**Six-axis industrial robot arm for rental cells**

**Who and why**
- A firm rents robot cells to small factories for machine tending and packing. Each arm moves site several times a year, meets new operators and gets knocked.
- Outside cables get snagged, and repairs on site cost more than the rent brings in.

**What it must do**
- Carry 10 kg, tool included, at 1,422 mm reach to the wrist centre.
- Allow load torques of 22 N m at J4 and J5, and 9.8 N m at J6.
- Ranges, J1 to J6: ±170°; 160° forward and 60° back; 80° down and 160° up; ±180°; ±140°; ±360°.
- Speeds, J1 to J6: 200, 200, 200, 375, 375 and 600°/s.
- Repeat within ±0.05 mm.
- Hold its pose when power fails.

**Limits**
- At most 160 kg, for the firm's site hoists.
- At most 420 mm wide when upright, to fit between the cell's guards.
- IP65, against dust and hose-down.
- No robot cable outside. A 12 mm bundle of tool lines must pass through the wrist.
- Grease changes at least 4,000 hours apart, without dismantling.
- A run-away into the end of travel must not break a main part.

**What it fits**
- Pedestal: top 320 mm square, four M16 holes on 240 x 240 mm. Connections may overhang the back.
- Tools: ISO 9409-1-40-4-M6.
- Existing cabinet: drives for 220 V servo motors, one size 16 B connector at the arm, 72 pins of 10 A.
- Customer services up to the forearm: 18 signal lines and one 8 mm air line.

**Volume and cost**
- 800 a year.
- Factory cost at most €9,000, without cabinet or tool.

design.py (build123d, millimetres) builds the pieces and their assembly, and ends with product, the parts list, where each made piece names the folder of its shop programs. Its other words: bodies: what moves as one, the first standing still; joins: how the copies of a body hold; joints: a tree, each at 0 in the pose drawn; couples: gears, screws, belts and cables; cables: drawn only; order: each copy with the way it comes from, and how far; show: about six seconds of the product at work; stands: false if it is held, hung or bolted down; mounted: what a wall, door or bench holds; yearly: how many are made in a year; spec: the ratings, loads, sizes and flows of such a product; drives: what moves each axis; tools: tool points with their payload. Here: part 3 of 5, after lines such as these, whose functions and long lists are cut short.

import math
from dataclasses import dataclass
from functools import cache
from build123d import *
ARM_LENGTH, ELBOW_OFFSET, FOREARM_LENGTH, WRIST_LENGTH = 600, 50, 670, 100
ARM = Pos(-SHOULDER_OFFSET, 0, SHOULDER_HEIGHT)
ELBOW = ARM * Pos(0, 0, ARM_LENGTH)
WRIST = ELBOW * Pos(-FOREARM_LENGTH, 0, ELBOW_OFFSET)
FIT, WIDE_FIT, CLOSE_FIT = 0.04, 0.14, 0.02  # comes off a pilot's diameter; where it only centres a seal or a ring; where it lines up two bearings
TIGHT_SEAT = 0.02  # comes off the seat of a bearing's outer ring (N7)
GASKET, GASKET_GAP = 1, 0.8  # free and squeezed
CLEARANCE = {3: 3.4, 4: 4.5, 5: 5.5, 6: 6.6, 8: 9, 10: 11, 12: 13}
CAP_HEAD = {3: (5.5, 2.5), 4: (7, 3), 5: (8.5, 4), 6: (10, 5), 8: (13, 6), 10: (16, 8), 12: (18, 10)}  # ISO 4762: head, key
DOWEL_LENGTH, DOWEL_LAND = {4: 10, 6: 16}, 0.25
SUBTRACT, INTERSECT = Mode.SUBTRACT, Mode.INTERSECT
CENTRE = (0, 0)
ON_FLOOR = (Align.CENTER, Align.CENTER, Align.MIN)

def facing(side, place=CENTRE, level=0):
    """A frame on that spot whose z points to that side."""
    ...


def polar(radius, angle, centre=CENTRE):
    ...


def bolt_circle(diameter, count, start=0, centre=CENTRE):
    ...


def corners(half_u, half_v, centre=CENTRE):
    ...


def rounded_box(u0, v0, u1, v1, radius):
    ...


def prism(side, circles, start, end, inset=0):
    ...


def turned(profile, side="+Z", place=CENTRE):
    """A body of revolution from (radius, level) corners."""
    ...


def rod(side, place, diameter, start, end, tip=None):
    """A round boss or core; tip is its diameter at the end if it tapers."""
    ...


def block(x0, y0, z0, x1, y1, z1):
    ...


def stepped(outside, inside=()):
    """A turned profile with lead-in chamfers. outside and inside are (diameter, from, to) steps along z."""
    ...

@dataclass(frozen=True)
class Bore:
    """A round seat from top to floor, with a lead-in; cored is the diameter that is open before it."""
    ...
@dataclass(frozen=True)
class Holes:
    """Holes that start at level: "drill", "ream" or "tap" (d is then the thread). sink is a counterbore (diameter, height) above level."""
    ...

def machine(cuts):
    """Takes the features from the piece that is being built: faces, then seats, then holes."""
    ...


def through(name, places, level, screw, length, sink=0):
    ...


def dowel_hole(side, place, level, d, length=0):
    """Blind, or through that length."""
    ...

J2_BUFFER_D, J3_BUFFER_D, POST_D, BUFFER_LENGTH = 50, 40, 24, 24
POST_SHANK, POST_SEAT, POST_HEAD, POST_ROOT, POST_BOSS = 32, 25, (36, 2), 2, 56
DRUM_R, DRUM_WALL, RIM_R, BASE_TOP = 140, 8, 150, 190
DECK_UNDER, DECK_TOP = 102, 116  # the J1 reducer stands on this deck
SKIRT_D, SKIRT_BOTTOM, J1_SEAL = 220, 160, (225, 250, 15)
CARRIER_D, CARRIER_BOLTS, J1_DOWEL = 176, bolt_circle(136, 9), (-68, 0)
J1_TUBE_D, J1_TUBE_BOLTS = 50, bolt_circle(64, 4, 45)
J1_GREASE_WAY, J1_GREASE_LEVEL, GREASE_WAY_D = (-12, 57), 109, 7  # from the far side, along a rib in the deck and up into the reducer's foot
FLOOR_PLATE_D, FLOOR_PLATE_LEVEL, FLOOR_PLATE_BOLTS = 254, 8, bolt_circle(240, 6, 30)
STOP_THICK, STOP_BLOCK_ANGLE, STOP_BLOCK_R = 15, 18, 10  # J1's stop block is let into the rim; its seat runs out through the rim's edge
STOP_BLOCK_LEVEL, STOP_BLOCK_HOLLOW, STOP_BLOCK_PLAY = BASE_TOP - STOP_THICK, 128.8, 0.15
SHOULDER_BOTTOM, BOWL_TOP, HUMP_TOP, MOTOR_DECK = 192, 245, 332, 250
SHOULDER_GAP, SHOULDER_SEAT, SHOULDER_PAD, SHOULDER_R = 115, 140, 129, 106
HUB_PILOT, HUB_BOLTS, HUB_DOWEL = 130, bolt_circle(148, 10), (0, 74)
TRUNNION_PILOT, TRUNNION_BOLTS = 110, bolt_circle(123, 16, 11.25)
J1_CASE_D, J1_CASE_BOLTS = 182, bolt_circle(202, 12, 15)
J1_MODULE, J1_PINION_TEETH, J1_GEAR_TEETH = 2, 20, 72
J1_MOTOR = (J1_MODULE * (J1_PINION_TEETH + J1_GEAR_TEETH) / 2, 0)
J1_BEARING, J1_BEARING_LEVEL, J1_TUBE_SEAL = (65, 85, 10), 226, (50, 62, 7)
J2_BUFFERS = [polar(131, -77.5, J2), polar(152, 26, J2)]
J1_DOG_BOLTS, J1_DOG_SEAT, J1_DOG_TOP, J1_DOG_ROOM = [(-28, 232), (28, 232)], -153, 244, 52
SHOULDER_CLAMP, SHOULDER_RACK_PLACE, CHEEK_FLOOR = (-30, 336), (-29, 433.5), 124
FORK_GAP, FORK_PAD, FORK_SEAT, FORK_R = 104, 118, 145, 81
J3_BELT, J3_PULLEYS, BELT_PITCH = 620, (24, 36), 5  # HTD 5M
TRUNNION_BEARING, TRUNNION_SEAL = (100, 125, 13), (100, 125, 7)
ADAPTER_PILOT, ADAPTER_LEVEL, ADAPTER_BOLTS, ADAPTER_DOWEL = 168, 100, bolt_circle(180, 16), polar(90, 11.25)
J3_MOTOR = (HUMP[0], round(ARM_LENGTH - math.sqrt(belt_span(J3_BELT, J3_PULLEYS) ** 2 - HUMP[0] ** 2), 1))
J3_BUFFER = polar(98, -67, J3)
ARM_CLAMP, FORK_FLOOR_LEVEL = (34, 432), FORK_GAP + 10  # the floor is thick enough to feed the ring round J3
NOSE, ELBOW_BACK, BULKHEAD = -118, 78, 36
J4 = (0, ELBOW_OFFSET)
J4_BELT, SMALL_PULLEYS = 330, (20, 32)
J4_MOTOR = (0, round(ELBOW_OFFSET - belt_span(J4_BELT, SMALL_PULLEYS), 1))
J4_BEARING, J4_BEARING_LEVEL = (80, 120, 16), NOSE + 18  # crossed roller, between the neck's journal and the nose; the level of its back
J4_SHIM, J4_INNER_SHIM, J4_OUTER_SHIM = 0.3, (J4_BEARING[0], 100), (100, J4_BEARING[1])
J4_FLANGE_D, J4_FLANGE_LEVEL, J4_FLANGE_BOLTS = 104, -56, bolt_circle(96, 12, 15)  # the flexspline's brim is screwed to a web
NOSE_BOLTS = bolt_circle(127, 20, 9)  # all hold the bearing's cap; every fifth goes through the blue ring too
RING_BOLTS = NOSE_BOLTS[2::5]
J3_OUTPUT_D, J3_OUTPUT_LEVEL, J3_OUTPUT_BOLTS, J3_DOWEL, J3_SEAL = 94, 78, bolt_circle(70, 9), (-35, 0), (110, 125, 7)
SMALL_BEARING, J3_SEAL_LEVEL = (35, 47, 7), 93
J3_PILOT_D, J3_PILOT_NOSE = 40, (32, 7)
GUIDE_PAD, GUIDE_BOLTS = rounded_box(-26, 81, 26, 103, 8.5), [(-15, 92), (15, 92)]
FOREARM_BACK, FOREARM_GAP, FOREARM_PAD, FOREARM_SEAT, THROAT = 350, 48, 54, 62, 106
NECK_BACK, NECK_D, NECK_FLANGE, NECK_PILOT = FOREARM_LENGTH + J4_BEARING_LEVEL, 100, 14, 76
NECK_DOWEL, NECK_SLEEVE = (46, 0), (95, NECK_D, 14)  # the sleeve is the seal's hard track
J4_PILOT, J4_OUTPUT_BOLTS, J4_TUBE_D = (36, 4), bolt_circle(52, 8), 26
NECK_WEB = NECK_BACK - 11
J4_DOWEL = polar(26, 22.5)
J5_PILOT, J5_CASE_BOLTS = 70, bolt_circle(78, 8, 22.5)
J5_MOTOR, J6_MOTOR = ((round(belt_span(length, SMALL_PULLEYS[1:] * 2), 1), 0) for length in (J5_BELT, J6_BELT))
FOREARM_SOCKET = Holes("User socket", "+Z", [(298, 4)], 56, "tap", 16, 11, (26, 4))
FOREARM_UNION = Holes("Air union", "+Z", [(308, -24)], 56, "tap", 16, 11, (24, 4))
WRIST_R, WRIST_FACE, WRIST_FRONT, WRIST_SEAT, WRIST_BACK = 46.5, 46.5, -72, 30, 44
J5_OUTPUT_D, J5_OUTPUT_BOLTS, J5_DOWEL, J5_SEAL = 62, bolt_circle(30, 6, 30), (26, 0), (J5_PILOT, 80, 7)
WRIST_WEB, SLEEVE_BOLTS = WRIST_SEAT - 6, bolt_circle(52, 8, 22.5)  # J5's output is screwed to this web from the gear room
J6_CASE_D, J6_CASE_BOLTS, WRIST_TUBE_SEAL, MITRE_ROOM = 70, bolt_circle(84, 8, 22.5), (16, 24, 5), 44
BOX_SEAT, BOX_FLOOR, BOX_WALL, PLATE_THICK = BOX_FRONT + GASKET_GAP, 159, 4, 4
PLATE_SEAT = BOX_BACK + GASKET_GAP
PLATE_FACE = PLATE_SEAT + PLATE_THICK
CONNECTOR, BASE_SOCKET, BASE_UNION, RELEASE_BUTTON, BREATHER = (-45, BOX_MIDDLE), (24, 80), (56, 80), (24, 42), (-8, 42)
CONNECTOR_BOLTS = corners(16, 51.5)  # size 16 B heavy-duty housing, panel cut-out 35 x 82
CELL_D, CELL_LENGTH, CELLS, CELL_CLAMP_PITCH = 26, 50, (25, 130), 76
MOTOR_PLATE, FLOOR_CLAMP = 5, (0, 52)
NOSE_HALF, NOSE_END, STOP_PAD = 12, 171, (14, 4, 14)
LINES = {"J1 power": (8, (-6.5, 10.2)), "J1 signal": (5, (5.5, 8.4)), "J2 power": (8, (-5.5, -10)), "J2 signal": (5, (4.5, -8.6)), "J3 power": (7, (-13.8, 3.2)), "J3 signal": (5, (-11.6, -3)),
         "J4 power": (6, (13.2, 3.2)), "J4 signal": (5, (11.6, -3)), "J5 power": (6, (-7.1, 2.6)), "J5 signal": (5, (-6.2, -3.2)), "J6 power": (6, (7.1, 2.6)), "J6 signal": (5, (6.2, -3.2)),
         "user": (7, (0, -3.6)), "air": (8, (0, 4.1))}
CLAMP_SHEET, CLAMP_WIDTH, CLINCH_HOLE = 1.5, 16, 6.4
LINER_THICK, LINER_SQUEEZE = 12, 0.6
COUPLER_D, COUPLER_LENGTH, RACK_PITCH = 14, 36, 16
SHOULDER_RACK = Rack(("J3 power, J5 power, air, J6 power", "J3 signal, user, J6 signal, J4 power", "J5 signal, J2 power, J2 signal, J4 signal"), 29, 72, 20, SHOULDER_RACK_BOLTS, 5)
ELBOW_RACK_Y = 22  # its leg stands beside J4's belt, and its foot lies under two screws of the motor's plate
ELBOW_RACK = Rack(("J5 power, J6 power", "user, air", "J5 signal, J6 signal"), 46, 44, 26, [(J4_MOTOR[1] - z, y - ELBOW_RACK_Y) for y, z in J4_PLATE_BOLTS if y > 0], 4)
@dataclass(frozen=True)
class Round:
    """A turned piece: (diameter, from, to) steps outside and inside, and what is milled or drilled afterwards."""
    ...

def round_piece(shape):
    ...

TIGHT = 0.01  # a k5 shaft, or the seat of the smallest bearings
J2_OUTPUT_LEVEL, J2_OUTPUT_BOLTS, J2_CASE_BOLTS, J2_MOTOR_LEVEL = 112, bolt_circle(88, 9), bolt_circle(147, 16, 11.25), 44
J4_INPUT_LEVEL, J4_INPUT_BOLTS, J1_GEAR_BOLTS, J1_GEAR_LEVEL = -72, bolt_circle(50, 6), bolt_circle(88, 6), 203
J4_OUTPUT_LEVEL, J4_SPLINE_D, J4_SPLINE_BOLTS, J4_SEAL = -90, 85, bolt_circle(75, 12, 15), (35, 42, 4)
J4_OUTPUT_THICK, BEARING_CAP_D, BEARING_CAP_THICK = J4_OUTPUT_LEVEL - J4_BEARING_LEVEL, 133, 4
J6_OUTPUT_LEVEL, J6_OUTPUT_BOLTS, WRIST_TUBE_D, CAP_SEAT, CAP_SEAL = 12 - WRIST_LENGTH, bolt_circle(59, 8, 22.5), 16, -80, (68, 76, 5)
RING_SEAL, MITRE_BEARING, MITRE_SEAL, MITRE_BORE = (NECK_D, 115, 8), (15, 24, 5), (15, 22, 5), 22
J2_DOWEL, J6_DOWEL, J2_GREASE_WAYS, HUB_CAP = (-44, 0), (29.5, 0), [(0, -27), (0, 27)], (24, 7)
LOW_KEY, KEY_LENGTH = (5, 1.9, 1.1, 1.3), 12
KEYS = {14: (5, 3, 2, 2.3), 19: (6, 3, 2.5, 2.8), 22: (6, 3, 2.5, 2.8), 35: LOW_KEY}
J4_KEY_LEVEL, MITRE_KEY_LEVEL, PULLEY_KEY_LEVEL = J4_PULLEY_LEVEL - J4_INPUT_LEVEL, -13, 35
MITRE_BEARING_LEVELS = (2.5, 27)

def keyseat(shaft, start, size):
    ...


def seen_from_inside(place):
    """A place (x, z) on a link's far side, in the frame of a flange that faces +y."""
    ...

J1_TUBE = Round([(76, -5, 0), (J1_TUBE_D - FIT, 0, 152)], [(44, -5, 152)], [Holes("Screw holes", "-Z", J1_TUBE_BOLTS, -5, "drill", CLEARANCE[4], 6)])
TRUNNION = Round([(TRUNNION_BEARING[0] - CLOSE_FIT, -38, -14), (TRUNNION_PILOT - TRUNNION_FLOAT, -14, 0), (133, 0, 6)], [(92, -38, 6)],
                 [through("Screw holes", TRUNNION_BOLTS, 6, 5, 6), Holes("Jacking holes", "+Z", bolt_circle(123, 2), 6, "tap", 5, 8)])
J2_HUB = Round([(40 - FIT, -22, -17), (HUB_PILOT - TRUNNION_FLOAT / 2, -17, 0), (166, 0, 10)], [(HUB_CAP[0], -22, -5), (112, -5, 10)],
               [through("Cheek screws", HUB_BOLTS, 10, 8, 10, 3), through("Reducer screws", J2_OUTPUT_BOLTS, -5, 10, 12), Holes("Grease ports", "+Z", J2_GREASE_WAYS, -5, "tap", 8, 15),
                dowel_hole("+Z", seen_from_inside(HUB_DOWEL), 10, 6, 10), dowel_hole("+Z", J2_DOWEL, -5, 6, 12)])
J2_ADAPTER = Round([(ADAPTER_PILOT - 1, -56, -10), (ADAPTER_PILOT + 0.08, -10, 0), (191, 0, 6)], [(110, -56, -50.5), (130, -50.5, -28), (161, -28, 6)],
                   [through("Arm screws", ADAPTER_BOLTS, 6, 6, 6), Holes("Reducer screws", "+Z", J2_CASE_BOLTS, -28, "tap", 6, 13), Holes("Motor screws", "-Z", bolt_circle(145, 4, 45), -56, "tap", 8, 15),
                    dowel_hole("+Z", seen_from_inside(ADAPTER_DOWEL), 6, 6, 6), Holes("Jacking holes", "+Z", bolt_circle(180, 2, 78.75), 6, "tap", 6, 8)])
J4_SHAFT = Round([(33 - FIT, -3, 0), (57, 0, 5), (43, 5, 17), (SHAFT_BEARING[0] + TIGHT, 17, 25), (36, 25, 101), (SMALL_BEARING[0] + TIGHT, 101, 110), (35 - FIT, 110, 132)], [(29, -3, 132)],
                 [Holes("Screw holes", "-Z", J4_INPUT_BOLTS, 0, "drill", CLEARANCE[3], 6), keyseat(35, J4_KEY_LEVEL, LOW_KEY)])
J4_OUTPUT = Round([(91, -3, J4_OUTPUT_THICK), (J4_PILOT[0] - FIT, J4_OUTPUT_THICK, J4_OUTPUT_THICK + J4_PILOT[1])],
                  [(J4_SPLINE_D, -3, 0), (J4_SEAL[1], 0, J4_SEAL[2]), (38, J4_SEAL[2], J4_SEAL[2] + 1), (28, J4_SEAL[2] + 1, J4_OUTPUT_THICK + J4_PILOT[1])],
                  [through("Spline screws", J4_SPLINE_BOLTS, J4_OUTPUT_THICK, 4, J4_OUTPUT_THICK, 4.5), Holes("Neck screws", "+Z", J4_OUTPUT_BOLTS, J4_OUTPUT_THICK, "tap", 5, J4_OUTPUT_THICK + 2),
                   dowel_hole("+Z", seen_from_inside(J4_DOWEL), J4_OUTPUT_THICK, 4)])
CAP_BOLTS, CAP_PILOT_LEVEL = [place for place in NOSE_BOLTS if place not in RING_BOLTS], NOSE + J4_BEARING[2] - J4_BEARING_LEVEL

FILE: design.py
BEARING_CAP = Round([(J4_BEARING[1] - WIDE_FIT, CAP_PILOT_LEVEL, 0), (BEARING_CAP_D, 0, BEARING_CAP_THICK)], [(111, CAP_PILOT_LEVEL, BEARING_CAP_THICK)],
                    [through("Screw holes", NOSE_BOLTS, BEARING_CAP_THICK, 3, BEARING_CAP_THICK)])
BLUE_RING = Round([(137, 0, 16)], [(BEARING_CAP_D + WIDE_FIT, 0, BEARING_CAP_THICK), (RING_SEAL[1], BEARING_CAP_THICK, BEARING_CAP_THICK + RING_SEAL[2]), (NECK_D + 2, BEARING_CAP_THICK + RING_SEAL[2], 16)],
                  [through("Screw holes", RING_BOLTS, 16, 3, 16 - BEARING_CAP_THICK, 8), Holes("Room for the cap's screws", "-Z", CAP_BOLTS, BEARING_CAP_THICK + 3.3, "drill", 0, 0, (6, 3.8))])
J3_PILOT = Round([(J3_PILOT_D + 0.05, -12, 0), (J3_PILOT_NOSE[0] - CLOSE_FIT, 0, J3_PILOT_NOSE[1])], [(24, -12, J3_PILOT_NOSE[1])])
WRIST_SLEEVE = Round([(MITRE_ROOM - FIT, -4, 0), (J5_OUTPUT_D - FIT, 0, 6), (39, 6, 22), (SMALL_BEARING[0] + TIGHT, 22, 32)],
                     [(35, -4, 2), (MITRE_BEARING[1] - TIGHT, 2, MITRE_BEARING_LEVELS[0] + MITRE_BEARING[2]), (MITRE_SEAL[1], MITRE_BEARING_LEVELS[0] + MITRE_BEARING[2], MITRE_BEARING_LEVELS[1]),
                      (MITRE_BEARING[1] - TIGHT, MITRE_BEARING_LEVELS[1], 32)], [through("Screw holes", SLEEVE_BOLTS, 6, 3, 6)])
WRIST_SUPPORT = Round([(J5_PILOT - FIT, -16, 0), (84, 0, 8)], [(J5_PILOT - 7, -16, -5), (43, -5, -2), (SMALL_BEARING[1] - TIGHT_SEAT, -2, 8)], [through("Screw holes", J5_CASE_BOLTS, 8, 3, 8)])
MITRE_SHAFT = Round([(MITRE_BORE - 0.02, -14, 0), (26, 0, 1.5), (17.5, 1.5, MITRE_BEARING_LEVELS[0]), (MITRE_BEARING[0] + TIGHT, MITRE_BEARING_LEVELS[0], 32), (14 - 0.02, 32, 48)], (),
                    [keyseat(MITRE_BORE, MITRE_KEY_LEVEL, LOW_KEY), keyseat(14, PULLEY_KEY_LEVEL, KEYS[14])])
CAP_SEAL_LEVEL = 3  # the lip runs on the middle of the reducer's output
WRIST_CAP = Round([(2 * WRIST_R, 0, 13)], [(CAP_SEAL[1], 0, CAP_SEAL_LEVEL + CAP_SEAL[2]), (CAP_SEAL[0] + 1, CAP_SEAL_LEVEL + CAP_SEAL[2], 13)], [through("Screw holes", J6_CASE_BOLTS, 13, 3, 13, 3.5)])
# ISO 9409-1-40-4-M6: spigot 50 h8, recess 25 H7, four M6 on 40, pin hole 6 H7
TOOL_FLANGE = Round([(30 - FIT, -3, 0), (CAP_SEAL[0], 0, 7), (50 - 0.02, 7, 12)], [(WRIST_TUBE_D + FIT, -3, 6), (25, 6, 12)],
                    [through("Screw holes", J6_OUTPUT_BOLTS, 7, 3, 7, 3.2), Holes("Tool screws", "+Z", bolt_circle(40, 4, 45), 12, "tap", 6, 14), Holes("Pin hole", "+Z", [(0, 20)], 12, "ream", 6, 13),
                     dowel_hole("+Z", J6_DOWEL, 7, 4, 7)])
# The cheek's inner face is z = 0. The post is solid, and its pin rises from the shank on a cone.
STOP_POST = [(POST_HEAD[0], -POST_SEAT - POST_HEAD[1], -POST_SEAT), (POST_SHANK + 0.04, -POST_SEAT, 0), (POST_D - FIT, 0, BUFFER_LENGTH)]
J4_TUBE, J4_TUBE_START = (J4_TUBE_D, 1.5, 187), NECK_WEB - 8  # diameter, wall, length; it stands out of the neck's web
WRIST_TUBE = (WRIST_TUBE_D, 1, 137)


def make_j1_cable_tube():
    return round_piece(J1_TUBE)


def make_trunnion():
    return round_piece(TRUNNION)


def make_j2_hub():
    return round_piece(J2_HUB)


def make_j2_adapter():
    return round_piece(J2_ADAPTER)


def make_j4_drive_shaft():
    return round_piece(J4_SHAFT)


def make_j4_output_plate():
    return round_piece(J4_OUTPUT)


def make_bearing_cap():
    return round_piece(BEARING_CAP)


def make_j3_pilot():
    return round_piece(J3_PILOT)


def blue_ring_profile():
    """The ring's nose is bevelled toward the neck."""
    points = BLUE_RING.profile()
    (r, _), top = points[2], points[3][1]
    return [*points[:2], (r, top - 7), (r - 7, top), *points[4:]]


def make_blue_ring():
    with BuildPart() as ring:
        with BuildSketch(Plane.XZ):
            Polygon(*blue_ring_profile(), align=None)
        revolve(axis=Axis.Z)
        machine(BLUE_RING.cuts)
    return ring.part


def make_wrist_sleeve():
    return round_piece(WRIST_SLEEVE)


def make_wrist_support():
    return round_piece(WRIST_SUPPORT)


def make_mitre_shaft():
    return round_piece(MITRE_SHAFT)


def stop_post_profile():
    points, r = stepped(STOP_POST), STOP_POST[-1][0] / 2
    root = points.index((r, 0))
    return [*points[:root], (r + POST_ROOT, 0), (r, POST_ROOT), *points[root + 1:]]


@cache
def make_stop_post():
    with BuildPart() as post:
        with BuildSketch(Plane.XZ):
            Polygon(*stop_post_profile(), align=None)
        revolve(axis=Axis.Z)
    return post.part


def make_wrist_cap():
    return round_piece(WRIST_CAP)


def make_tool_flange():
    return round_piece(TOOL_FLANGE)


def tube(d, wall, length):
    with BuildPart() as piece:
        with BuildSketch():
            Circle(d / 2)
            Circle(d / 2 - wall, mode=SUBTRACT)
        extrude(amount=length)
    return piece.part


def make_j4_cable_tube():
    return tube(*J4_TUBE)


def make_wrist_tube():
    return tube(*WRIST_TUBE)


# ================================================================ guards for the loom
TUBE_LINER_BORE, TUBE_LINER_COLLAR = 40, 4
TRUNNION_LINER_BORE, TRUNNION_LINER_LENGTH, GUARD_WALL, MOUTH_D, MOUTH_SOCKET, MOUTH_LENGTH = 88, 21, 3, 37, 5, 12
GUIDE_FOOT, GUIDE_START, GUIDE_END, GUIDE_R, GUIDE_ARM = 8, 62, 75, 19, rounded_box(-7, 83, 7, 101, 3)
GUIDE_HOLES = Holes("Screw holes", "+X", GUIDE_BOLTS, BULKHEAD + GUIDE_FOOT, "drill", CLEARANCE[4], GUIDE_FOOT + 1)


def make_j1_tube_liner():
    """It keeps the twisting loom off the steel tube and both its edges, and hangs on the tube's top by its collar."""
    (bore, bottom, top), r = J1_TUBE.inside[0], TUBE_LINER_BORE / 2
    outside = bore / 2 - 0.15
    with BuildPart() as liner:
        with BuildSketch(Plane.XZ) as section:
            Polygon((r, bottom - 3), (outside, bottom - 3), (outside, top), (J1_TUBE_D / 2, top), (J1_TUBE_D / 2, top + TUBE_LINER_COLLAR), (r, top + TUBE_LINER_COLLAR), align=None)
            fillet(section.vertices().group_by(Axis.X)[0].sort_by(Axis.Y)[-1], 3.5)
            fillet(section.vertices().group_by(Axis.X)[0].sort_by(Axis.Y)[0], 1.2)
        revolve(axis=Axis.Z)
    return liner.part


@cache
def make_trunnion_liner():
    """One goes into each end of a trunnion. Its rounded collar covers the steel edge, and is small enough to pass through the bearing."""
    r, outside, collar = TRUNNION_LINER_BORE / 2, TRUNNION.inside[0][0] / 2 - 0.1, TRUNNION_BEARING[0] / 2 - 0.6
    taper = 0.01 * TRUNNION_LINER_LENGTH
    with BuildPart() as liner:
        with BuildSketch(Plane.XZ) as section:
            Polygon((r - 1.2 * taper, -TRUNNION_LINER_LENGTH), (outside - taper, -TRUNNION_LINER_LENGTH), (outside, 0), (collar, 0), (collar, GUARD_WALL), (r, GUARD_WALL), align=None)
            fillet(section.vertices().group_by(Axis.Y)[-1].sort_by(Axis.X)[0], 4)
            fillet(section.vertices().group_by(Axis.Y)[0].sort_by(Axis.X)[0], 1)
            fillet(section.vertices().group_by(Axis.Y)[-1].sort_by(Axis.X)[-1], 1.2)
        revolve(axis=Axis.Z)
    return liner.part


def make_encoder_guard():
    """It rounds off the back of J2's encoder, where the loom passes."""
    with BuildPart() as guard:
        Cylinder(BIG_SERVO.encoder / 2 + GUARD_WALL, GUARD_WALL + 5.5, align=ON_FLOOR)
        fillet(guard.edges().sort_by(Axis.Z)[0], 6)
        add(rod("+Z", CENTRE, BIG_SERVO.encoder + 0.3, GUARD_WALL, GUARD_WALL + 6), mode=SUBTRACT)
    return guard.part


def make_tube_mouth():
    """It sits on the front end of J4's cable tube, and covers its edge with a bell."""
    d, wall, _ = J4_TUBE
    with BuildPart() as mouth:
        with BuildSketch(Plane.XZ) as section:
            Polygon((d / 2 + 0.15, -MOUTH_SOCKET), (MOUTH_D / 2, -MOUTH_SOCKET), (MOUTH_D / 2, MOUTH_LENGTH - MOUTH_SOCKET), (d / 2 - wall, MOUTH_LENGTH - MOUTH_SOCKET), (d / 2 - wall, 0), (d / 2 + 0.15, 0), align=None)
            fillet(section.vertices().group_by(Axis.X)[0].sort_by(Axis.Y)[-1], 5.5)
            fillet(section.vertices().group_by(Axis.X)[-1].sort_by(Axis.Y)[-1], 1.2)
        revolve(axis=Axis.Z)
    return mouth.part


def make_tube_guide():
    """It reaches over J4's pulley and bears the free end of the cable tube. Its rounded mouth stands still, and covers the tube's edge."""
    d, wall, length = J4_TUBE
    step = J4_TUBE_START - FOREARM_LENGTH + length + 1
    with BuildPart() as guide:
        add(prism("+X", GUIDE_PAD, BULKHEAD, BULKHEAD + GUIDE_FOOT, 1))
        add(prism("+X", GUIDE_ARM, BULKHEAD, GUIDE_END))
        add(prism("+X", [(*J4, GUIDE_R), (0, GUIDE_BOLTS[0][1], 6)], GUIDE_START, GUIDE_END))
        add(turned([(0, GUIDE_START), (d / 2 + 1, GUIDE_START), (d / 2 + 0.25, GUIDE_START + 0.75), (d / 2 + 0.25, step), (d / 2 - wall, step), (d / 2 - wall, GUIDE_END), (0, GUIDE_END)], "+X", J4), mode=SUBTRACT)
        fillet(guide.faces().sort_by(Axis.X)[-1].inner_wires()[0].edges(), 5)
        machine([GUIDE_HOLES])
    return guide.part


# ================================================================ gears and pulleys
BACKLASH = 0.1


def keyway(bore, start, end, size=None):
    width, *_, depth = size or KEYS[bore]
    return block(0, -width / 2, start, bore / 2 + depth, width / 2, end)


def set_screw_hole(level, outer, inner):
    return Holes("Set screw", "+X", [(0, level)], outer, "tap", 4, outer - inner + 1.5)


def half_tooth(module, teeth, radius, backlash=BACKLASH):
    """Half the angle of an involute tooth at that radius, in degrees; the pressure angle is 20."""
    involute = lambda a: math.tan(a) - a
    base = module * teeth / 2 * math.cos(math.radians(20))
    return math.degrees((math.pi / 2 - backlash / module) / teeth + involute(math.radians(20)) - involute(math.acos(min(1, base / radius))))


def tooth_gaps(module, teeth, start, end):
    pitch, half = module * teeth / 2, 180 / teeth
    root, first = pitch - 1.25 * module, max(pitch - 1.25 * module, pitch * math.cos(math.radians(20)))
    radii = [first + (pitch + 1.25 * module - first) * k / 5 for k in range(6)]
    flanks = [[Vector(*polar(r, half + way * (half - half_tooth(module, teeth, r))), start) for r in radii] for way in (-1, 1)]
    feet = [Vector(flank[0].X * root / first, flank[0].Y * root / first, start) for flank in flanks]
    edges = [Edge.make_spline(flank) for flank in flanks] + [Edge.make_line(*feet), Edge.make_line(flanks[0][-1], flanks[1][-1])]
    edges += [Edge.make_line(foot, flank[0]) for foot, flank in zip(feet, flanks) if first > root]
    gap = Solid.extrude(Face(Wire(edges)), (0, 0, end - start))
    return [Rot(0, 0, 360 * k / teeth) * gap for k in range(teeth)]


PINION_FACE, PINION_SCREW = 19, 25.5
J1_PINION = Round([(J1_MODULE * (J1_PINION_TEETH + 2), 0, PINION_FACE), (34, PINION_FACE, 31)], [(22, 0, 31)], [Holes("Set screw", "-X", [(0, PINION_SCREW)], -17, "tap", 4, 7.5)])
J1_GEAR = Round([(J1_MODULE * (J1_GEAR_TEETH + 2), 0, 16)], [(70, 0, 16)], [through("Screw holes", J1_GEAR_BOLTS, 16, 5, 16)])


def make_j1_pinion():
    with BuildPart() as pinion:
        add(round_piece(J1_PINION))
        add(tooth_gaps(J1_MODULE, J1_PINION_TEETH, -1, PINION_FACE), mode=SUBTRACT)
        add(keyway(22, -1, 32), mode=SUBTRACT)
    return pinion.part


def make_j1_gear():
    with BuildPart() as gear:
        add(round_piece(J1_GEAR))
        add(tooth_gaps(J1_MODULE, J1_GEAR_TEETH, -1, 17), mode=SUBTRACT)
    return gear.part


PULLEY_FLANGE, BELT_THICK = 2.2, 1.8
GROOVE_R, GROOVE_TIP_R, GROOVE_DEPTH = 1.6, 0.48, 2.16  # HTD 5M


def pulley_radius(teeth):
    return round((teeth * BELT_PITCH / math.pi - 1.14) / 2, 2)


@dataclass(frozen=True)
class Pulley:
    """An HTD 5M pulley with one flange, at z = 0. The two of a belt have theirs on opposite sides."""
    teeth: int
    bore: int
    width: float
    lightening: tuple = ()  # round holes, as (places, diameter)

    @property
    def seat(self):
        """The set screw bears on the key, and lies below the floor of a groove."""
        return self.bore / 2 + KEYS[self.bore][2]

    @property
    def screw_level(self):
        return self.width / 2

    def blank(self):
        r = pulley_radius(self.teeth)
        holes = [Holes("Lightening holes", "+Z", places, self.width, "drill", d, self.width + 1) for places, d in self.lightening]
        return Round([(2 * r + 6, 0, PULLEY_FLANGE), (2 * r, PULLEY_FLANGE, self.width)], [(self.bore, 0, self.width)], [set_screw_hole(self.screw_level, r + 0.1, self.seat + 0.3), *holes])

    def groove(self):
        """The groove on +x, as three arcs of (start, end, centre) that run clockwise round the pulley: tip, floor, tip."""
        r = pulley_radius(self.teeth)
        floor, tips, apart = r - GROOVE_DEPTH + GROOVE_R, r - GROOVE_TIP_R, GROOVE_R + GROOVE_TIP_R
        angle = math.degrees(math.acos((floor ** 2 + tips ** 2 - apart ** 2) / (2 * floor * tips)))
        x, y = polar(tips, angle)
        flank = (floor + (x - floor) * GROOVE_R / apart, y * GROOVE_R / apart)
        other = (flank[0], -flank[1])
        return [(polar(r, angle), flank, (x, y)), (flank, other, (floor, 0)), (other, polar(r, -angle), (x, -y))]


def pulley_piece(pulley):
    r = pulley_radius(pulley.teeth)
    (start, flank, _), (_, other, _), (_, end, _) = pulley.groove()
    with BuildSketch() as groove:
        with BuildLine():
            RadiusArc(start, flank, GROOVE_TIP_R)
            ThreePointArc(flank, (r - GROOVE_DEPTH, 0), other)
            RadiusArc(other, end, GROOVE_TIP_R)
            Polyline(end, (r + 1, end[1]), (r + 1, start[1]), start)
        make_face()
    with BuildPart() as piece:
        add(round_piece(pulley.blank()))
        with BuildSketch(Plane.XY.offset(PULLEY_FLANGE)):
            with PolarLocations(0, pulley.teeth):
                add(groove.sketch)
        extrude(amount=pulley.width, dir=(0, 0, 1), mode=SUBTRACT)
        add(keyway(pulley.bore, -1, pulley.width + 1), mode=SUBTRACT)
    return piece.part


J3_MOTOR_PULLEY, J3_PULLEY = (Pulley(teeth, 19, 17) for teeth in J3_PULLEYS)
MOTOR_PULLEY, WRIST_PULLEY, J4_PULLEY = Pulley(SMALL_PULLEYS[0], 14, 14), Pulley(SMALL_PULLEYS[1], 14, 14, ((tuple(bolt_circle(31, 5, 36)), 10),)), Pulley(SMALL_PULLEYS[1], 35, 14)


def make_j3_motor_pulley():
    return pulley_piece(J3_MOTOR_PULLEY)


def make_j3_pulley():
    return pulley_piece(J3_PULLEY)


def make_motor_pulley():
    return pulley_piece(MOTOR_PULLEY)


@cache
def make_wrist_pulley():
    return pulley_piece(WRIST_PULLEY)


def make_j4_pulley():
    return pulley_piece(J4_PULLEY)


# ================================================================ bought: servo motors
@dataclass(frozen=True)
class Servo:
    """Flange face on z = 0, shaft toward +z. Behind the stator follow the brake, then the encoder between its two plugs."""
    name: str
    frame: float
    pilot: float
    circle: float
    screw: int
    flange: float
    stator: float
    brake: float
    encoder: float
    shaft: int
    shaft_length: float
    grams: int
    shaft_thread: int = 0

    @property
    def shaft_holes(self):
        """The tapped centre hole of DIN 332 D."""
        return tapped([CENTRE], "+Z", self.shaft_length, self.shaft_thread, 19) if self.shaft_thread else []

    @property
    def back(self):
        return -self.stator - self.brake

    def plug(self, way):
        """The middle of the power plug (-1) or the encoder's (1)."""
        return Vector(way * (self.encoder / 2 + 6.5), 0, self.back - 7)


ENCODER_LENGTH = 20
# Short robot motors with the standard flanges; 3,000 rpm rated, and the axes' top speeds ask 3,900 to 5,100.
BIG_SERVO = Servo("AC servo motor 1.5 kW 220 V 8 A, 130 frame, 4.8 N m, 5000 rpm, with oil seal, 24 V brake of 12 N m and 23-bit absolute encoder", 130, 110, 145, 8, 12, 70, 32, 54, 22, 48, 7200, 8)
J3_SERVO = Servo("AC servo motor 750 W 220 V 4.8 A, 80 frame, 2.39 N m, 6000 rpm, with 24 V brake of 3.8 N m and 23-bit absolute encoder", 80, 70, 90, 5, 8, 80, 32, 50, 19, 40, 2900)
J4_SERVO = Servo("AC servo motor 400 W 220 V 2.8 A, 60 frame, 1.27 N m, 6000 rpm, with 24 V brake of 1.5 N m and 23-bit absolute encoder", 60, 50, 70, 5, 7, 70, 28, 34, 14, 24, 1500)
WRIST_SERVO = Servo("AC servo motor 200 W 220 V 1.5 A, 60 frame, 0.64 N m, 6000 rpm, with 24 V brake of 1.5 N m and 23-bit absolute encoder", 60, 50, 70, 5, 7, 50, 28, 34, 14, 24, 1100)


def key(shaft, start, end, size=None):
    width, depth, height, _ = size or KEYS[shaft]
    return prism("+X", rounded_box(-width / 2 + 0.01, start, width / 2 - 0.01, end, width / 2 - 0.06), shaft / 2 - depth, shaft / 2 + height)


def servo_body(servo, start, end):
    """A length of the square body, its corners relieved for the screws."""
    inner = servo.circle / 2 * math.sqrt(0.5) - CAP_HEAD[servo.screw][0] / 2 - 0.5
    with BuildPart() as body:
        with BuildSketch(Plane.XY.offset(start)):
            Rectangle(servo.frame, servo.frame)
            with Locations(*corners(inner + 15, inner + 15)):
                RectangleRounded(30, 30, CAP_HEAD[servo.screw][0] / 2, mode=SUBTRACT)
        extrude(amount=end - start)
    return body.part


@cache
def make_stator(servo):
    with BuildPart() as stator:
        with BuildSketch():
            Rectangle(servo.frame, servo.frame)
            Circle(servo.circle / 2 + servo.screw + 0.5, mode=INTERSECT)
            with PolarLocations(servo.circle / 2, 4, 45):
                Circle(CLEARANCE[servo.screw] / 2, mode=SUBTRACT)
        extrude(amount=-servo.flange)
        add(servo_body(servo, -servo.stator, -servo.flange))
        add(turned(stepped([(servo.pilot - FIT, -1, 5 if servo.frame > 100 else 3)])))
        add([rod("+Z", CENTRE, servo.frame * 0.55 + 1, 5.5 - servo.stator, -servo.flange - 1.5), rod("+Z", CENTRE, servo.shaft + 0.06, -servo.stator, 6)], mode=SUBTRACT)
    return stator.part


@cache
def make_rotor(servo):
    with BuildPart() as rotor:
        add(turned(stepped([(servo.shaft - 0.02, servo.back - 10, 6 - servo.stator), (servo.frame * 0.55, 6 - servo.stator, -servo.flange - 2), (servo.shaft - 0.02, -servo.flange - 2, servo.shaft_length)])))
        add(rod("+Z", CENTRE, servo.frame * 0.6, -servo.stator - 9, -servo.stator - 5))
        add(key(servo.shaft, servo.shaft_length * 0.35, servo.shaft_length - 1))
        machine(servo.shaft_holes)
    return rotor.part


@cache
def make_brake(servo):
    with BuildPart() as brake:
        add(servo_body(servo, servo.back, -servo.stator))
        add([rod("+Z", CENTRE, servo.frame * 0.6 + 2, -servo.stator - 9.2, -servo.stator - 4.8), rod("+Z", CENTRE, servo.shaft + 1, servo.back, -servo.stator)], mode=SUBTRACT)
    return brake.part


@cache
def make_encoder(servo):
    with BuildPart() as encoder:
        add(turned(stepped([(servo.encoder, servo.back - ENCODER_LENGTH, servo.back)])))
        add(block(-servo.plug(1).X, -5, servo.back - 2, servo.plug(1).X, 5, servo.back))
        with Locations(servo.plug(-1), servo.plug(1)):
            Box(11, 14, 14)
        add(rod("+Z", CENTRE, servo.shaft + 1, servo.back - 11, servo.back), mode=SUBTRACT)
    return encoder.part


# ================================================================ bought: reducers
@dataclass(frozen=True)
class Reducer:
    """A unit with its own main bearing and output seal; J4's alone is a bare gear set. Its output face is z = 0, and its input lies toward +z."""
    name: str
    ratio: float
    grams: int
    case: Round
    output: Round
    input: Round


def rings(start, end, d, race, race_start, race_end):
    """The steps of an output that runs in its case on the main bearing, and of the case's bore for it."""
    steps = [(d, start, race_start), (race, race_start, race_end), (d, race_end, end)]
    return steps, [(d + 0.1, start + 0.5, race_start - 0.05), (race + 0.1, race_start - 0.05, race_end + 0.05), (d + 0.1, race_end + 0.05, end + 0.5)]


def tapped(places, side, level, d, depth):
    return [Holes("Tapped holes", side, places, level, "tap", d, depth)]


J1_RINGS, J2_RINGS, J3_RINGS = rings(8, 60, 160, 168, 24, 44), rings(6, 56, 112, 120, 20, 36), rings(14, 62, 90, 98, 28, 44)
J5_RINGS, J6_RINGS = rings(6, 31.5, 60, 65, 8, 14), rings(7.5, 26, 62, 66, 12, 18)
# Grease, changed every 20,000 hours: J1's is pumped in at the reducer's foot, from the base's far side, and leaves by the two ports in the gear room's roof; the cable tube's seal
# and O-ring close it. J2's is closed by the motor's oil seal and the hub's cap, and has two ports in the hub. J3's has a seal at its input and two ports in its case.
# J4's gear set and main bearing share a room between the ring's seal, the output plate's seal and a sealed bearing, with a port in each side of the elbow.
# The mitre pair dips in semi-fluid grease (NLGI 00) that flows back to the teeth; J5's and J6's units share it, and a seal at J5's input keeps it from the belt.
# It is changed every 5,000 hours, by the wrist body's two ports.
J3_INPUT_SEAL, J3_INPUT_SEAL_LEVEL = (19, 30, 6), 56
J5_INPUT_SEAL, J5_INPUT_SEAL_LEVEL = (14, 22, 4), 29
J5_SEAL_BOSS = (28, J5_INPUT_SEAL_LEVEL + J5_INPUT_SEAL[2])  # diameter, top
J3_GREASE_PORTS = Holes("Grease ports", "+Y", [(-23, 48), (23, 48)], 64, "tap", 6, 26)
J1_REDUCER = Reducer("hollow cycloidal reducer size 50C, 32.54:1, 490 N m, with centre pinion", 32.54, 14600,
                     Round([(J1_CASE_D - FIT, 8.5, 24), (SKIRT_D, 24, 44), (J1_CASE_D - FIT, 44, 66)], J1_RINGS[1] + [(76, 60.5, 66)], [Holes("Screw holes", "-Z", J1_CASE_BOLTS, 24, "drill", CLEARANCE[8], 21)]),
                     Round([(CARRIER_D - FIT, 0, 8)] + J1_RINGS[0], [(56, 0, 30), (72, 30, 54), (130, 54, 60)],
                           [*tapped(CARRIER_BOLTS, "-Z", 0, 10, 19), dowel_hole("-Z", J1_DOWEL, 0, 6), Holes("Grease way", "-Z", [J1_GREASE_WAY], 0, "drill", GREASE_WAY_D, 55)]),
                     Round([(71.9, 30.5, 68), (104, 68, 87), (70 - 0.02, 87, 110), (J1_BEARING[0] + TIGHT, 110, 120)], [(54, 30.5, 120)], tapped(J1_GEAR_BOLTS, "+Z", 87, 5, 11)))
J2_REDUCER = Reducer("cycloidal reducer size 42N, 121:1, 412 N m, with input gear", 121, 6600,
                     Round([(134, 6.5, 24), (159, 24, 40), (130 - CLOSE_FIT, 40, 62)], J2_RINGS[1] + [(50, 56.5, 62)], [Holes("Screw holes", "-Z", J2_CASE_BOLTS, 24, "drill", CLEARANCE[6], 17)]),
                     Round([(118, 0, 6)] + J2_RINGS[0], [(40, 0, 6), (16, 6, 14), (44, 14, 56)],
                           [*tapped(J2_OUTPUT_BOLTS, "-Z", 0, 10, 21), dowel_hole("-Z", J2_DOWEL, 0, 6), Holes("Grease ways", "-Z", J2_GREASE_WAYS, 0, "drill", GREASE_WAY_D, 57)]),
                     Round([(43.9, 14.5, 61)], [(CLEARANCE[8], 14.5, 20), (22, 20, 61)]))  # a draw screw pulls the gear onto the end of the motor's shaft
J3_REDUCER = Reducer("cycloidal reducer size 25N, 81:1, 245 N m, with input shaft and oil seals", 81, 4200,
                     Round([(TRUNNION_PILOT - FIT, 14.5, 40), (133, 40, 56), (104, 56, 62.5)], J3_RINGS[1], [through("Screw holes", TRUNNION_BOLTS, 56, 5, 16), J3_GREASE_PORTS]),
                     Round([(J3_OUTPUT_D - FIT, 0, 14)] + J3_RINGS[0], (),
                           [Bore("Input room", "+Z", CENTRE, J3_INPUT_SEAL[1], 62, 16), Bore("Centre bore", "-Z", CENTRE, J3_PILOT_NOSE[0], 0, J3_PILOT_NOSE[1] + 1),
                            through("Screw holes", J3_OUTPUT_BOLTS, 62, 8, 62, 9), dowel_hole("-Z", J3_DOWEL, 0, 6)]),
                     Round([(J3_INPUT_SEAL[1] - 0.1, 16.1, J3_INPUT_SEAL_LEVEL - 1), (19 - 0.02, J3_INPUT_SEAL_LEVEL - 1, 80)]))
# The flexspline stands still, and the circular spline turns the forearm: 51 to 1.
J4_REDUCER = Reducer("hollow strain wave gear set size 25, silk hat, 50:1, 51 N m", 51, 480,
                     Round([(63.4, 0.5, 31), (J4_FLANGE_D - FIT, 31, 34)], [(61, 0.5, 34)], [Holes("Screw holes", "-Z", J4_FLANGE_BOLTS, 31, "drill", CLEARANCE[4], 4)]),
                     Round([(J4_SPLINE_D - FIT, 0, 10)], [(63.5, 0, 10)], tapped(J4_SPLINE_BOLTS, "-Z", 0, 4, 11)),
                     Round([(J4_SEAL[0], -4.5, 1), (60.9, 1, 10), (57, 10, 18)], [(29, -4.5, 14.5), (33, 14.5, 18)], tapped(J4_INPUT_BOLTS, "+Z", 18, 3, 6)))
J5_REDUCER = Reducer("flat strain wave reducer size 20, 80:1, 24 N m, 51 N m peak, with crossed roller bearing, input shaft and oil seals", 80, 650,
                     Round([(J5_PILOT - FIT, 6.5, 24), (84, 24, 32)], J5_RINGS[1], [through("Screw holes", J5_CASE_BOLTS, 32, 3, 8)]),
                     Round([(J5_OUTPUT_D - FIT, 0, 6)] + J5_RINGS[0] + [(J5_SEAL_BOSS[0], J5_RINGS[0][-1][2], J5_SEAL_BOSS[1])],
                           [(6, 0, 11), (50, 11, 28), (15, 28, J5_INPUT_SEAL_LEVEL), (J5_INPUT_SEAL[1], J5_INPUT_SEAL_LEVEL, J5_SEAL_BOSS[1])],
                           [*tapped(J5_OUTPUT_BOLTS, "-Z", 0, 5, 8), dowel_hole("-Z", J5_DOWEL, 0, 4)]),
                     Round([(49.9, 11.1, 27.9), (14 - 0.02, 27.9, 48)]))
J6_REDUCER = Reducer("hollow strain wave reducer size 17, 50:1, 21 N m, with crossed roller bearing", 50, 850,
                     Round([(2 * WRIST_R, 8, 16), (J6_CASE_D - FIT, 16, 44)], J6_RINGS[1] + [(36, 26.5, 44)], [Holes("Screw holes", "-Z", J6_CASE_BOLTS, 8, "drill", CLEARANCE[3], 9)]),
                     Round([(CAP_SEAL[0], 0, 7.5)] + J6_RINGS[0], [(30, 0, 3.5), (17, 3.5, 10), (36, 10, 26)], [*tapped(J6_OUTPUT_BOLTS, "-Z", 0, 3, 7.5), dowel_hole("-Z", J6_DOWEL, 0, 4)]),
                     Round([(35.9, 10.1, 44.5), (26, 44.5, 58), (MITRE_BORE - 0.02, 58, 72)], [(17.5, 10.1, 72)]))


def make_case(reducer):
    return round_piece(reducer.case)


def make_output(reducer):
    return round_piece(reducer.output)


def make_input(reducer):
    with BuildPart() as piece:
        add(round_piece(reducer.input))
        if reducer.input == J2_REDUCER.input:
            add(keyway(22, 20, 62), mode=SUBTRACT)
        elif reducer in (J3_REDUCER, J5_REDUCER, J6_REDUCER):
            d, _, end = reducer.input.outside[-1]
            add(key(round(d), end - KEY_LENGTH - 1, end - 1, LOW_KEY if reducer.input.inside else None))
    return piece.part


# The pair turns at 5,000 rpm, 10 m/s, so its teeth are curved (Zerol) and ground.
MITRE_MODULE, MITRE_TEETH, MITRE_FACE, MITRE_BACK, MITRE_CUTTER_R = 1.5, 26, 7, 30, 19
MITRE_SCREW = set_screw_hole(MITRE_BACK - 3.8, 16, 11)

@cache
def make_mitre_gear(hand):
    """The tip of its pitch cone is the origin; hand is 1 or -1. Its teeth are those of the spur gear that the back cone unrolls to."""
    m, lean = MITRE_MODULE, math.sqrt(0.5)
    pitch = m * MITRE_TEETH / 2
    cone = pitch / lean
    inner = 1 - MITRE_FACE / cone
    heel = lambda rise: (pitch + rise * lean, pitch - rise * lean)
    rises = [-1.5 * m, -0.6 * m, 0, 0.5 * m, m]
    flank = [(*heel(rise), half_tooth(m, MITRE_TEETH / lean, cone + rise, 0.15) / lean) for rise in rises]
    points = [Vector(r, way * r * math.tan(math.radians(angle)), z) for way, row in ((-1, flank), (1, flank[::-1])) for r, z, angle in row]
    middle = (1 + inner) / 2
    bow = hand * math.degrees(MITRE_FACE ** 2 / (8 * MITRE_CUTTER_R) / (pitch * middle))
    tooth = Solid.make_loft([Wire.make_polygon([(p * f).rotate(Axis.Z, turn) for p in points]) for f, turn in ((1, 0), (middle, bow), (inner, 0))])
    root = heel(-1.25 * m)
    with BuildPart() as gear:
        add(turned([(MITRE_BORE / 2, root[1] * inner - 0.3), (root[0] * inner - 0.3, root[1] * inner - 0.3), (root[0] + 0.2, root[1] + 0.2), (16, 24), (16, MITRE_BACK), (MITRE_BORE / 2, MITRE_BACK)]))
        add([Rot(0, 0, 360 * k / MITRE_TEETH) * tooth for k in range(MITRE_TEETH)])
        add(keyway(MITRE_BORE, 0, MITRE_BACK + 1, LOW_KEY), mode=SUBTRACT)
        machine([MITRE_SCREW])
    return gear.part


def make_belt(first, second, span):
    """Round a pulley on the origin and one at x = span, between their flanges."""
    # Its teeth, which lie in the pulleys' grooves, aren't drawn
    wheels = [(0, 0, pulley_radius(first.teeth)), (span, 0, pulley_radius(second.teeth))]
    with BuildPart() as belt:
        add(prism("+Z", wheels, 2.5, first.width - 2.5, -BELT_THICK))
        add(prism("+Z", wheels, 0, first.width), mode=SUBTRACT)
    return belt.part


@cache
def make_key(size):
    """It lies along z, and its seat's floor is x = 0."""
    with BuildPart() as piece:
        add(key(2 * size[1], 0.01, KEY_LENGTH - 0.01, size))
    return piece.part


def keyed(at, shaft, start, size):
    return at * Pos(shaft / 2 - size[1], 0, start) * make_key(size)


# ================================================================ bought: bearings, seals, screws and fittings
SHIM_PLAY = 0.2  # DIN 988: a shim ring's bore is over its name, and its outside under


@cache
def make_inner_ring(size):
    bore, outside, width = size
    wall = (outside - bore) / 2
    return round_piece(Round([(bore + 0.65 * wall, 0, 0.3 * width), (bore + 1.3 * wall, 0.3 * width, 0.7 * width), (bore + 0.65 * wall, 0.7 * width, width)], [(bore, 0, width)]))


@cache
def make_outer_ring(size):
    bore, outside, width = size
    wall = (outside - bore) / 2
    steps = [(bore + 0.65 * wall + 0.1, 0, 0.3 * width - 0.03), (bore + 1.3 * wall + 0.06, 0.3 * width - 0.03, 0.7 * width + 0.03), (bore + 0.65 * wall + 0.1, 0.7 * width + 0.03, width)]
    return round_piece(Round([(outside, 0, width)], steps))


def make_roller_ring(size, outer):
    """A ring of the crossed roller bearing. The rollers are drawn as a ridge on the inner ring"""
    bore, outside, width = size
    pitch, play = (bore + outside) / 2 - 2, 0.06 * outer
    face = pitch + (3 if outer else -3)
    steps = [(face, 0, 0.25 * width - play / 2), (pitch + 8 + play, 0.25 * width - play / 2, 0.75 * width + play / 2), (face, 0.75 * width + play / 2, width)]
    return round_piece(Round([(outside, 0, width)], steps) if outer else Round(steps, [(bore, 0, width)]))


def make_shim(size):
    bore, outside = size[0] + SHIM_PLAY, size[1] - SHIM_PLAY
    return tube(outside, (outside - bore) / 2, J4_SHIM)


@cache
def make_lip_seal(size):
    """Its lip, toward z = 0, is drawn a little into the shaft."""
    # Its rubber jacket is 0.3 over its seat, and is drawn as pressed in
    r, outside, width = size[0] / 2, size[1] / 2, size[2]
    with BuildPart() as seal:
        add(turned([(outside, 0), (outside, width), (r + 0.6, width), (r + 0.6, 0.45 * width), (r - 0.1, 0.3 * width), (r - 0.1, 0.2 * width), (r + 0.6, 0.5), (r + 1.6, 0.5), (r + 1.6, width - 1.5), (outside - 1.5, width - 1.5), (outside - 1.5, 0)]))
    return seal.part


@cache
def make_o_ring(middle, cord):
    """Drawn as stretched on its pilot."""
    with BuildPart() as ring:
        Torus(middle, cord / 2)
    return ring.part


def hexagon(across, start, end):
    return Solid.extrude(Face(Wire.make_polygon([(*place, start) for place in bolt_circle(across / math.cos(math.radians(30)), 6)])), (0, 0, end - start))


@cache
def make_screw(standard, d, length):
    """ISO4762 cap screw, ISO7380 button screw or ISO4026 set screw."""
    head, across = CAP_HEAD[d]
    r, tip = d / 2, min(0.6, 0.12 * d)
    top = {"ISO4762": [(head / 2, 0), (head / 2, 0.9 * d), (head / 2 - 0.09 * d, d), (0, d)], "ISO7380": [(0.95 * d, 0), (0.95 * d, 0.08 * d), (0.86 * d, 0.22 * d), (0.42 * d, 0.55 * d), (0, 0.55 * d)], "ISO4026": [(0, 0)]}[standard]
    height, socket = top[-1][1], {"ISO4762": across, "ISO7380": 0.6 * d, "ISO4026": r}[standard]
    with BuildPart() as screw:
        add(turned([(0, -length), (r - tip, -length), (r, tip - length), (r, 0), *top]))
        add(hexagon(socket, height - (0.55 if standard == "ISO4762" else 0.38) * d, height + 1), mode=SUBTRACT)
    return screw.part


@cache
def make_washer(d):
    bore, outside, thickness = {4: (4.3, 9, 0.8), 5: (5.3, 10, 1)}[d]
    return tube(outside, (outside - bore) / 2, thickness)


@cache
def make_dowel(d):
    """A diamond pin. Its head stands on z = 0, with its lands toward y."""
    half, land = DOWEL_LENGTH[d] / 2, DOWEL_LAND * d / 2
    with BuildPart() as dowel:
        add(turned(stepped([(d - CLOSE_FIT, -half, 0), (d - FIT, 0, half)])))
        with BuildSketch():
            Circle(d)
            Polygon((0.4 * d, 0), (land, d / 2), (-land, d / 2), (-0.4 * d, 0), (-land, -d / 2), (land, -d / 2), align=None, mode=SUBTRACT)
        extrude(amount=half, mode=SUBTRACT)
    return dowel.part


@cache
def make_clinch_nut():
    with BuildPart() as nut:
        Cylinder(8.7 / 2, 2, align=ON_FLOOR)
        add(rod("+Z", CENTRE, CLINCH_HOLE, -0.9, 0))
        Hole(5 / 2)
    return nut.part


def make_wear_sleeve(size):
    bore, outside, width = size
    return round_piece(Round([(outside, 0, width)], [(bore, 0, width)]))


def make_sealing_cap(d, width):
    with BuildPart() as cap:
        add(turned(stepped([(d, 0, width)])))
        add(rod("+Z", CENTRE, d - 4, 0, width - 2), mode=SUBTRACT)
    return cap.part


@cache
def make_stop_pad():
    with BuildPart() as pad:
        Box(*STOP_PAD)
    return pad.part


@cache
def make_panel_nut(d):
    with BuildPart() as nut:
        add(hexagon(1.5 * d, 0, d / 2))
        add(rod("+Z", CENTRE, d, -1, d), mode=SUBTRACT)
    return nut.part


FITTING_TAIL, FITTING_PITCH = 12, 1.5


@cache
def make_user_socket():
    with BuildPart() as socket:
        add(turned(stepped([(16, -FITTING_TAIL, 0), (20, 0, 8), (24, 8, 27)])))
        add(hexagon(21, 0, 4))
    return socket.part


@cache
def make_air_union():
    with BuildPart() as union:
        add(turned(stepped([(16, -FITTING_TAIL, 0), (17, 0, 5), (14, 5, 13), (15, 13, 16)])))
        add(hexagon(19, 0, 5))
        add(rod("+Z", CENTRE, 8, -FITTING_TAIL, 16), mode=SUBTRACT)
    return union.part


def make_breather():
    with BuildPart() as breather:
        add(turned(stepped([(12, -FITTING_TAIL, 0), (16, 0, 7)])))
        add(hexagon(17, 0, 3))
    return breather.part


BUTTON_TAIL = 24


def make_release_button():
    with BuildPart() as button:
        add(turned(stepped([(14, -BUTTON_TAIL, -FITTING_TAIL), (16, -FITTING_TAIL, 0), (19, 0, 3), (11, 3, 5)])))
    return button.part


CONNECTOR_TAIL = 18


def make_main_connector():
    with BuildPart() as connector:
        with BuildSketch():
            RectangleRounded(43, 113, 5)
            with Locations(*CONNECTOR_BOLTS):
                Circle(CLEARANCE[4] / 2, mode=SUBTRACT)
        extrude(amount=4)
        add(prism("+Z", rounded_box(-21, -46.5, 21, 46.5, 5), 4, 29))
        add(prism("+Z", rounded_box(-17, -40.5, 17, 40.5, 2), -CONNECTOR_TAIL, 36))
        add([rod("+Z", (x, y), 2.6, 28, 37) for x in (-12.5, -7.5, -2.5, 2.5, 7.5, 12.5) for y in range(-33, 34, 6)], mode=SUBTRACT)
        for way in (-1, 1):
            lever = [(way * y, z, r) for y, z, r in [(24, 16, 6), (57, 35, 5), (62, 46, 3), (22, 50, 5), (28, 36, -5)][::way]]
            add([prism("+X", lever, x, x + 2) for x in (-23, 21)])
            add(prism("+X", [(way * 59, 40, 2.5), (way * 63, 48, 2.5)], -23, 23))
    return connector.part


@cache
def make_coupler():
    """An in-line connector, mated: the socket, the plug's coupling ring and the plug."""
    return round_piece(Round([(COUPLER_D, 0, 17), (COUPLER_D + 1, 17, 25), (COUPLER_D - 2, 25, COUPLER_LENGTH)]))


@cache
def make_air_coupling():
    return round_piece(Round([(COUPLER_D, 0, COUPLER_LENGTH)], [(LINES["air"][0], 0, COUPLER_LENGTH)]))


@cache
def make_cell():
    return round_piece(Round([(CELL_D, -CELL_LENGTH / 2, CELL_LENGTH / 2)]))


@cache
def make_buffer(d):
    with BuildPart() as buffer:
        Cylinder(d / 2, BUFFER_LENGTH, align=ON_FLOOR)
        fillet(buffer.edges().sort_by(Axis.Z)[-1], 3)
        Hole(POST_D / 2)
        chamfer(buffer.faces().sort_by(Axis.Z)[0].inner_wires()[0].edges(), POST_ROOT)
    return buffer.part


# ================================================================ where the drives lie
FLIP = Rot(180, 0, 0)


def up(height):
    return Pos(0, 0, height)


def pinned(flange, place):
    """A diamond pin's frame: its lands stand square to the line from the flange's middle."""
    return flange * Pos(*place) * Rot(0, 0, math.degrees(math.atan2(place[1], place[0])))


J1_AT = up(DECK_TOP)
J1_MOTOR_AT = facing("-Z", J1_MOTOR, MOTOR_DECK) * Rot(0, 0, 90)
J1_PINION_AT = Pos(*J1_MOTOR, MOTOR_DECK - BIG_SERVO.shaft_length) * Rot(0, 0, 180 / J1_PINION_TEETH)
J1_ROTOR_AT = J1_PINION_AT * up(BIG_SERVO.shaft_length) * FLIP
J2_AT, J2_MOTOR_AT = ARM * facing("-Y", CENTRE, J2_OUTPUT_LEVEL), ARM * facing("+Y", CENTRE, J2_MOTOR_LEVEL)
J2_HUB_AT, J2_ADAPTER_AT = ARM * facing("+Y", CENTRE, SHOULDER_PAD), ARM * facing("+Y", CENTRE, ADAPTER_LEVEL)
TRUNNIONS_AT = [ARM * facing("-Y", CENTRE, -SHOULDER_PAD), ELBOW * facing("-Y", CENTRE, -FORK_PAD)]
J3_AT, J3_MOTOR_AT = ELBOW * facing("+Y", CENTRE, J3_OUTPUT_LEVEL), ARM * facing("+Y", J3_MOTOR, FORK_PAD)
J4_AT, J4_MOTOR_AT = ELBOW * facing("+X", J4, J4_OUTPUT_LEVEL), ELBOW * facing("+X", J4_MOTOR, BULKHEAD)
J4_INPUT_AT = J4_AT * Rot(0, 0, 90)
J4_SHAFT_AT, J4_TUBE_AT = J4_INPUT_AT * up(J4_INPUT_LEVEL - J4_OUTPUT_LEVEL), WRIST * facing("+X", CENTRE, J4_TUBE_START)
J4_OUTPUT_AT, J4_BEARING_AT, RING_AT = (ELBOW * facing("-X", J4, level) for level in (J4_OUTPUT_LEVEL, J4_BEARING_LEVEL, NOSE))
SHAFT_BEARING_AT = ELBOW * facing("+X", J4, J4_FLANGE_LEVEL + 1)
J5_AT, SLEEVE_AT, SUPPORT_AT = WRIST * facing("+Y", CENTRE, WRIST_SEAT), WRIST * facing("-Y", CENTRE, -WRIST_SEAT), WRIST * facing("-Y", CENTRE, -FOREARM_PAD)
WRIST_MOTORS_AT = [WRIST * facing("+Y", J5_MOTOR, FOREARM_PAD), WRIST * facing("-Y", J6_MOTOR, -FOREARM_PAD)]
J6_AT, CAP_AT, FLANGE_AT = WRIST * facing("+X", CENTRE, J6_OUTPUT_LEVEL), WRIST * facing("-X", CENTRE, CAP_SEAT), WRIST * facing("-X", CENTRE, J6_OUTPUT_LEVEL)
MITRE_SHAFT_AT = SLEEVE_AT * Rot(0, 0, 180 / MITRE_TEETH)
MITRES_AT = [J6_AT * up(-J6_OUTPUT_LEVEL) * FLIP, MITRE_SHAFT_AT * up(-WRIST_SEAT)]

BIG_MOTORS_AT = [J1_MOTOR_AT, J2_MOTOR_AT]
BIG_BEARINGS_AT = [at * up(-37) for at in TRUNNIONS_AT]
TRUNNION_LINERS_AT = [at * end for at in TRUNNIONS_AT for end in (up(TRUNNION.inside[0][2]), up(TRUNNION.inside[0][1]) * FLIP)]
SMALL_BEARINGS_AT = [ELBOW * facing("-X", J4, BULKHEAD), SUPPORT_AT * up(-2)]
MITRE_BEARINGS_AT = [SLEEVE_AT * up(level) for level in MITRE_BEARING_LEVELS]
# One diamond pin clocks each flange between the base and the tool; these frames lie on the joint faces.
DOWELS_AT = {6: [pinned(J1_AT, J1_DOWEL), pinned(J2_AT, J2_DOWEL), pinned(J2_HUB_AT * FLIP, HUB_DOWEL), pinned(J2_ADAPTER_AT, seen_from_inside(ADAPTER_DOWEL)), pinned(J3_AT, J3_DOWEL),
                 pinned(WRIST * facing("+X", CENTRE, FOREARM_BACK), NECK_DOWEL)],
             4: [pinned(WRIST * facing("+X", CENTRE, NECK_BACK), J4_DOWEL), pinned(J5_AT, J5_DOWEL), pinned(J6_AT, J6_DOWEL)]}

# A motor's pulley has its flange toward the motor; the driven one is flush with its shaft's end and has its flange outside.
J3_MOTOR_PULLEY_AT = J3_MOTOR_AT * up(J3_SERVO.shaft_length - J3_MOTOR_PULLEY.width)
MOTOR_PULLEY_AT, J5_MOTOR_PULLEY_AT, J6_MOTOR_PULLEY_AT = (at * up(WRIST_SERVO.shaft_length - MOTOR_PULLEY.width) for at in (J4_MOTOR_AT, *WRIST_MOTORS_AT))
J3_PULLEY_AT, J4_PULLEY_AT, *WRIST_PULLEYS_AT = (at * up(shaft.outside[-1][2]) * FLIP for at, shaft in (
    (J3_AT, J3_REDUCER.input), (J4_SHAFT_AT, J4_SHAFT), (J5_AT, J5_REDUCER.input), (MITRE_SHAFT_AT, MITRE_SHAFT)))

PLATE_AT = facing("+X", CENTRE, PLATE_SEAT)
FITTINGS_AT = {"socket": [facing("+X", BASE_SOCKET, PLATE_FACE), WRIST * FOREARM_SOCKET.frames()[0]], "union": [facing("+X", BASE_UNION, PLATE_FACE), WRIST * FOREARM_UNION.frames()[0]]}
BUFFERS_AT = [*[facing("-Y", place, SHOULDER_GAP) for place in J2_BUFFERS], ARM * facing("-Y", J3_BUFFER, FORK_GAP)]
DOG_AT, STOP_BLOCK_AT = facing("-X", CENTRE, J1_DOG_SEAT) * Rot(0, 0, 180), up(STOP_BLOCK_LEVEL)
STOP_PADS_AT = [Pos(NOSE_END - 2 - STOP_PAD[0] / 2, way * (NOSE_HALF + STOP_PAD[1] / 2), BASE_TOP - STOP_THICK / 2) for way in (-1, 1)]
FLOOR_CLAMP_AT, SHOULDER_CLAMP_AT = facing("+Z", FLOOR_CLAMP, FLOOR_PLATE_LEVEL - GASKET_GAP), facing("-Y", SHOULDER_CLAMP, -CHEEK_FLOOR)
ARM_CLAMP_AT = ARM * facing("-Y", ARM_CLAMP, -FORK_FLOOR_LEVEL)
SHOULDER_RACK_AT, ELBOW_RACK_AT = facing("-Y", SHOULDER_RACK_PLACE, -CHEEK_FLOOR), ELBOW * facing("+X", (ELBOW_RACK_Y, J4_MOTOR[1]), BULKHEAD + MOTOR_PLATE) * Rot(0, 0, -90)
RACKS = {"shoulder": (SHOULDER_RACK, SHOULDER_RACK_AT * SHOULDER_RACK.holder_at), "elbow": (ELBOW_RACK, ELBOW_RACK_AT * ELBOW_RACK.holder_at)}
CELLS_AT = [Pos(BOX_FLOOR + CELL_D / 2, CELLS[0] + way * CELL_D / 2, CELLS[1]) for way in (-1, 1)]


def in_clamp(at, liner, way):
    """The frame of the liner under that saddle, and of the loom where it enters; the loom runs that way along the saddle's y."""
    return at * Location(Plane((0, 0, liner.height / 2), x_dir=(1, 0, 0), z_dir=(0, way, 0))) * Pos(-liner.middle[0], -liner.middle[1], -LINER_THICK / 2)
